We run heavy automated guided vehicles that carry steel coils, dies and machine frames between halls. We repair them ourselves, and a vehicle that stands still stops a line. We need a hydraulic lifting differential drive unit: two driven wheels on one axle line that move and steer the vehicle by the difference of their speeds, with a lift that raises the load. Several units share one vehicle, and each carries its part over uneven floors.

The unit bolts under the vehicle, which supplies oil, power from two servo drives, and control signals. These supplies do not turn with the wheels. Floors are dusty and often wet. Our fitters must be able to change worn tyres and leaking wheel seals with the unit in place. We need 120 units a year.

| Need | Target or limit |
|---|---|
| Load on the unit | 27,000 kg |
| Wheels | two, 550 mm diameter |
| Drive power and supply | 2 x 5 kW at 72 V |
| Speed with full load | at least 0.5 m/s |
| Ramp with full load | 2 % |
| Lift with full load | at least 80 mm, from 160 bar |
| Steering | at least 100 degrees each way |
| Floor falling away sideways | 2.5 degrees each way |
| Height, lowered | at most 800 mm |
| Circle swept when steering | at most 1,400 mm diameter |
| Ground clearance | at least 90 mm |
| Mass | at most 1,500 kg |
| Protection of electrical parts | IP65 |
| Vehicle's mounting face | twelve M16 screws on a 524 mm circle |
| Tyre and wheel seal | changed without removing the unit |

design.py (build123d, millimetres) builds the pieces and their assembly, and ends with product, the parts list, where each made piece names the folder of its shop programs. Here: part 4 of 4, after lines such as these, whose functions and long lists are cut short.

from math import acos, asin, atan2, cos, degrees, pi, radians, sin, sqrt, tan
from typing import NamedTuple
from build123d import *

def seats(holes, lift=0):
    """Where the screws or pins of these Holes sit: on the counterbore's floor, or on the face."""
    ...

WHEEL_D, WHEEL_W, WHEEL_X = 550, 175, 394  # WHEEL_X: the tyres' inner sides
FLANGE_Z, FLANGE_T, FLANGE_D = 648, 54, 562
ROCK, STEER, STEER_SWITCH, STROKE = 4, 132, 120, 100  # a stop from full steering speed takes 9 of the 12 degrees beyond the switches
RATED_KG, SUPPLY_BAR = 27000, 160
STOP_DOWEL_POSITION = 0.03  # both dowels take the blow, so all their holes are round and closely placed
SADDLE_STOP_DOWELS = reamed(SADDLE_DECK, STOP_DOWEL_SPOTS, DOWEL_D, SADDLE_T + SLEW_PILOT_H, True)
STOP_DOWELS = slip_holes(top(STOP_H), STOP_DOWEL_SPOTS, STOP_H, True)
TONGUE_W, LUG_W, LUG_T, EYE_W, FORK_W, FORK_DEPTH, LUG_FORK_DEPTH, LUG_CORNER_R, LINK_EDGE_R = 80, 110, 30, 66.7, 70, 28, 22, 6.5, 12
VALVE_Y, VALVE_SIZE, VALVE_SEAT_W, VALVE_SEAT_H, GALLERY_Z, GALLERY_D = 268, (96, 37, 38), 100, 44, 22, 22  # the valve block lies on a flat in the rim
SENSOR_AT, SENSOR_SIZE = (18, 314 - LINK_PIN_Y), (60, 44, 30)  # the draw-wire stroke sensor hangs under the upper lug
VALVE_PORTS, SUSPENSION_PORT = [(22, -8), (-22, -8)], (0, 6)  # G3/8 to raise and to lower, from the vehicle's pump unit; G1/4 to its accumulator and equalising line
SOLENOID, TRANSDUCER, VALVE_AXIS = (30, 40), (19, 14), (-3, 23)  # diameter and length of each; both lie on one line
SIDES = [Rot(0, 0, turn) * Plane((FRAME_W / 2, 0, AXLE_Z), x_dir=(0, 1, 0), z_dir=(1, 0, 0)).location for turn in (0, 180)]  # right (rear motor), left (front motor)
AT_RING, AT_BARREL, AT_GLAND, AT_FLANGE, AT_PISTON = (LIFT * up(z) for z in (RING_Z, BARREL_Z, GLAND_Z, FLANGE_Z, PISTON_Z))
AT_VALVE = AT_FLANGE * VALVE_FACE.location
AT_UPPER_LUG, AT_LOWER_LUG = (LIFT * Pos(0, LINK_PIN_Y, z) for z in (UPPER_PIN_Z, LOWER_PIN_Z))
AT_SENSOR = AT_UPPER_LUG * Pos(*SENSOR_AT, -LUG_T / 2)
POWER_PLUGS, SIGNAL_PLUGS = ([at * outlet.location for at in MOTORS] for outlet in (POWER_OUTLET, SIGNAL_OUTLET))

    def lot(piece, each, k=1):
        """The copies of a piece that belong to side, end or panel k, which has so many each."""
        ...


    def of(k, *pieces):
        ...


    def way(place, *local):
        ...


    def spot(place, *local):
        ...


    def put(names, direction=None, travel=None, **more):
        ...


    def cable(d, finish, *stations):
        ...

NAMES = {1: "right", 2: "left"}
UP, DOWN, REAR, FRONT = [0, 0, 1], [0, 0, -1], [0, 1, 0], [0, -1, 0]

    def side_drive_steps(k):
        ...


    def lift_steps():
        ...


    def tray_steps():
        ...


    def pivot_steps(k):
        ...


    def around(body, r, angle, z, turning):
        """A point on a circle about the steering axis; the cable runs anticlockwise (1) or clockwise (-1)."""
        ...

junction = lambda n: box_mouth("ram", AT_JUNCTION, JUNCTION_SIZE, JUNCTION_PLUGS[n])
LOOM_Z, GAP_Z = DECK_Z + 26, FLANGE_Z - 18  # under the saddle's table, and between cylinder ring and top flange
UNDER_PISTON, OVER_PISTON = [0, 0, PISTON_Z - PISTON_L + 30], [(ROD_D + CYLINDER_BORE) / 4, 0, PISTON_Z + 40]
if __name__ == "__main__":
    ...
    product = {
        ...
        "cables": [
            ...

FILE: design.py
            cable(4, "black rubber", ("ram", spot(AT_VALVE, -VALVE_SIZE[0] / 2 - TRANSDUCER[1], *VALVE_AXIS), way(AT_VALVE, -1, 0, 0)), ("ram", spot(AT_VALVE, -79, -22, 17), way(AT_VALVE, 0, -1, -0.4)),
                  ("ram", spot(AT_VALVE, -55, -40, -12), way(AT_VALVE, 1, 0, -0.8)), around("ram", 228, 30, GAP_Z, 1), junction(2)),
            cable(4, "black rubber", ("ram", spot(AT_SENSOR, 0, -SENSOR_SIZE[1] / 2, -SENSOR_SIZE[2] + 3), way(AT_SENSOR, 0, -1, -0.3)), ("ram", spot(AT_FLANGE, -10, 232, -9), way(AT_FLANGE, -0.8, -0.6, 0)),
                  around("ram", 220, 30, GAP_Z, 1), junction(3)),
            cable(1, "steel", ("ram", spot(AT_SENSOR, 0, 0, -SENSOR_SIZE[2]), DOWN), ("turret", spot(AT_LOWER_LUG, *SENSOR_AT, LUG_T / 2 + 6), DOWN)),  # the draw wire, which the sensor's drum pays out
        ],
        "order": [
            *side_drive_steps(1), *side_drive_steps(2), *lift_steps(),
            put("Centre frame-1"), *tray_steps(),
            put("@head", UP, 300), *pivot_steps(1), *pivot_steps(2),
            *[step for k, name in NAMES.items() for out, back in [(way(SIDES[k - 1], 0, 0, 1), way(SIDES[k - 1], 0, 0, -1))] for step in (
                put(f"@{name} drive", out, 60), put(lot("Case bolt", 5, k), out, 190),
                put(of(k, "Motor housing", "Motor stator", "Motor brake", "Motor encoder", "Motor rotor"), back, 90), put(lot("Motor screw", 4, k), back, 400),
                put(of(k, "Hub set screw"), UP, 80), put(of(k, "Adapter plug"), UP, 15), put(of(k, "Power plug", "Signal plug"), way(POWER_PLUGS[k - 1], 0, 0, 1), 20))],
            *[step for k, name in NAMES.items() for out in [way(SIDES[k - 1], 0, 0, 1)] for step in (put(f"@{name} wheel", out, 60), put(lot("Wheel bolt", 12, k), out, 180))],
        ],
        "show": [
            {"move": {"roll": 500}, "seconds": 1.5},
            {"move": {"lift": STROKE}, "seconds": 1.5},
            {"move": {"steer": 90}, "seconds": 1.5},
            {"move": {"rock": 3}, "seconds": 0.5},
            {"move": {"rock": 0, "steer": 0}, "seconds": 1.5},
            {"move": {"lift": 0, "roll": 0}, "seconds": 1.5},
        ],
        "tolerances": {name: {"features": [{"at": spot(seat, 0, 0, -holes.depth / 2), "size": "H7", "position": STOP_DOWEL_POSITION} for seat in seats(holes)]}
                       for name, holes in (("Saddle", SADDLE_STOP_DOWELS), ("Steering stop", STOP_DOWELS))},
        "spec": {"size": [2 * (WHEEL_X + WHEEL_W), None, FLANGE_Z + FLANGE_T],
                 "grams": 1360000,
                 "volts": 72, "watts": 10000, "ip": 65, "mates": [["Top flange-1", "PCD 524"]], "loads": [{"in": "Barrel-1", "bar": SUPPLY_BAR}],
                 "flows": [{"of": "oil", "bar": SUPPLY_BAR, "in": spot(AT_VALVE, *port, VALVE_SIZE[2] - 4), "out": room, "bore": 6}
                           for port, room in zip([*VALVE_PORTS, SUSPENSION_PORT], (UNDER_PISTON, OVER_PISTON, UNDER_PISTON))]},
    }
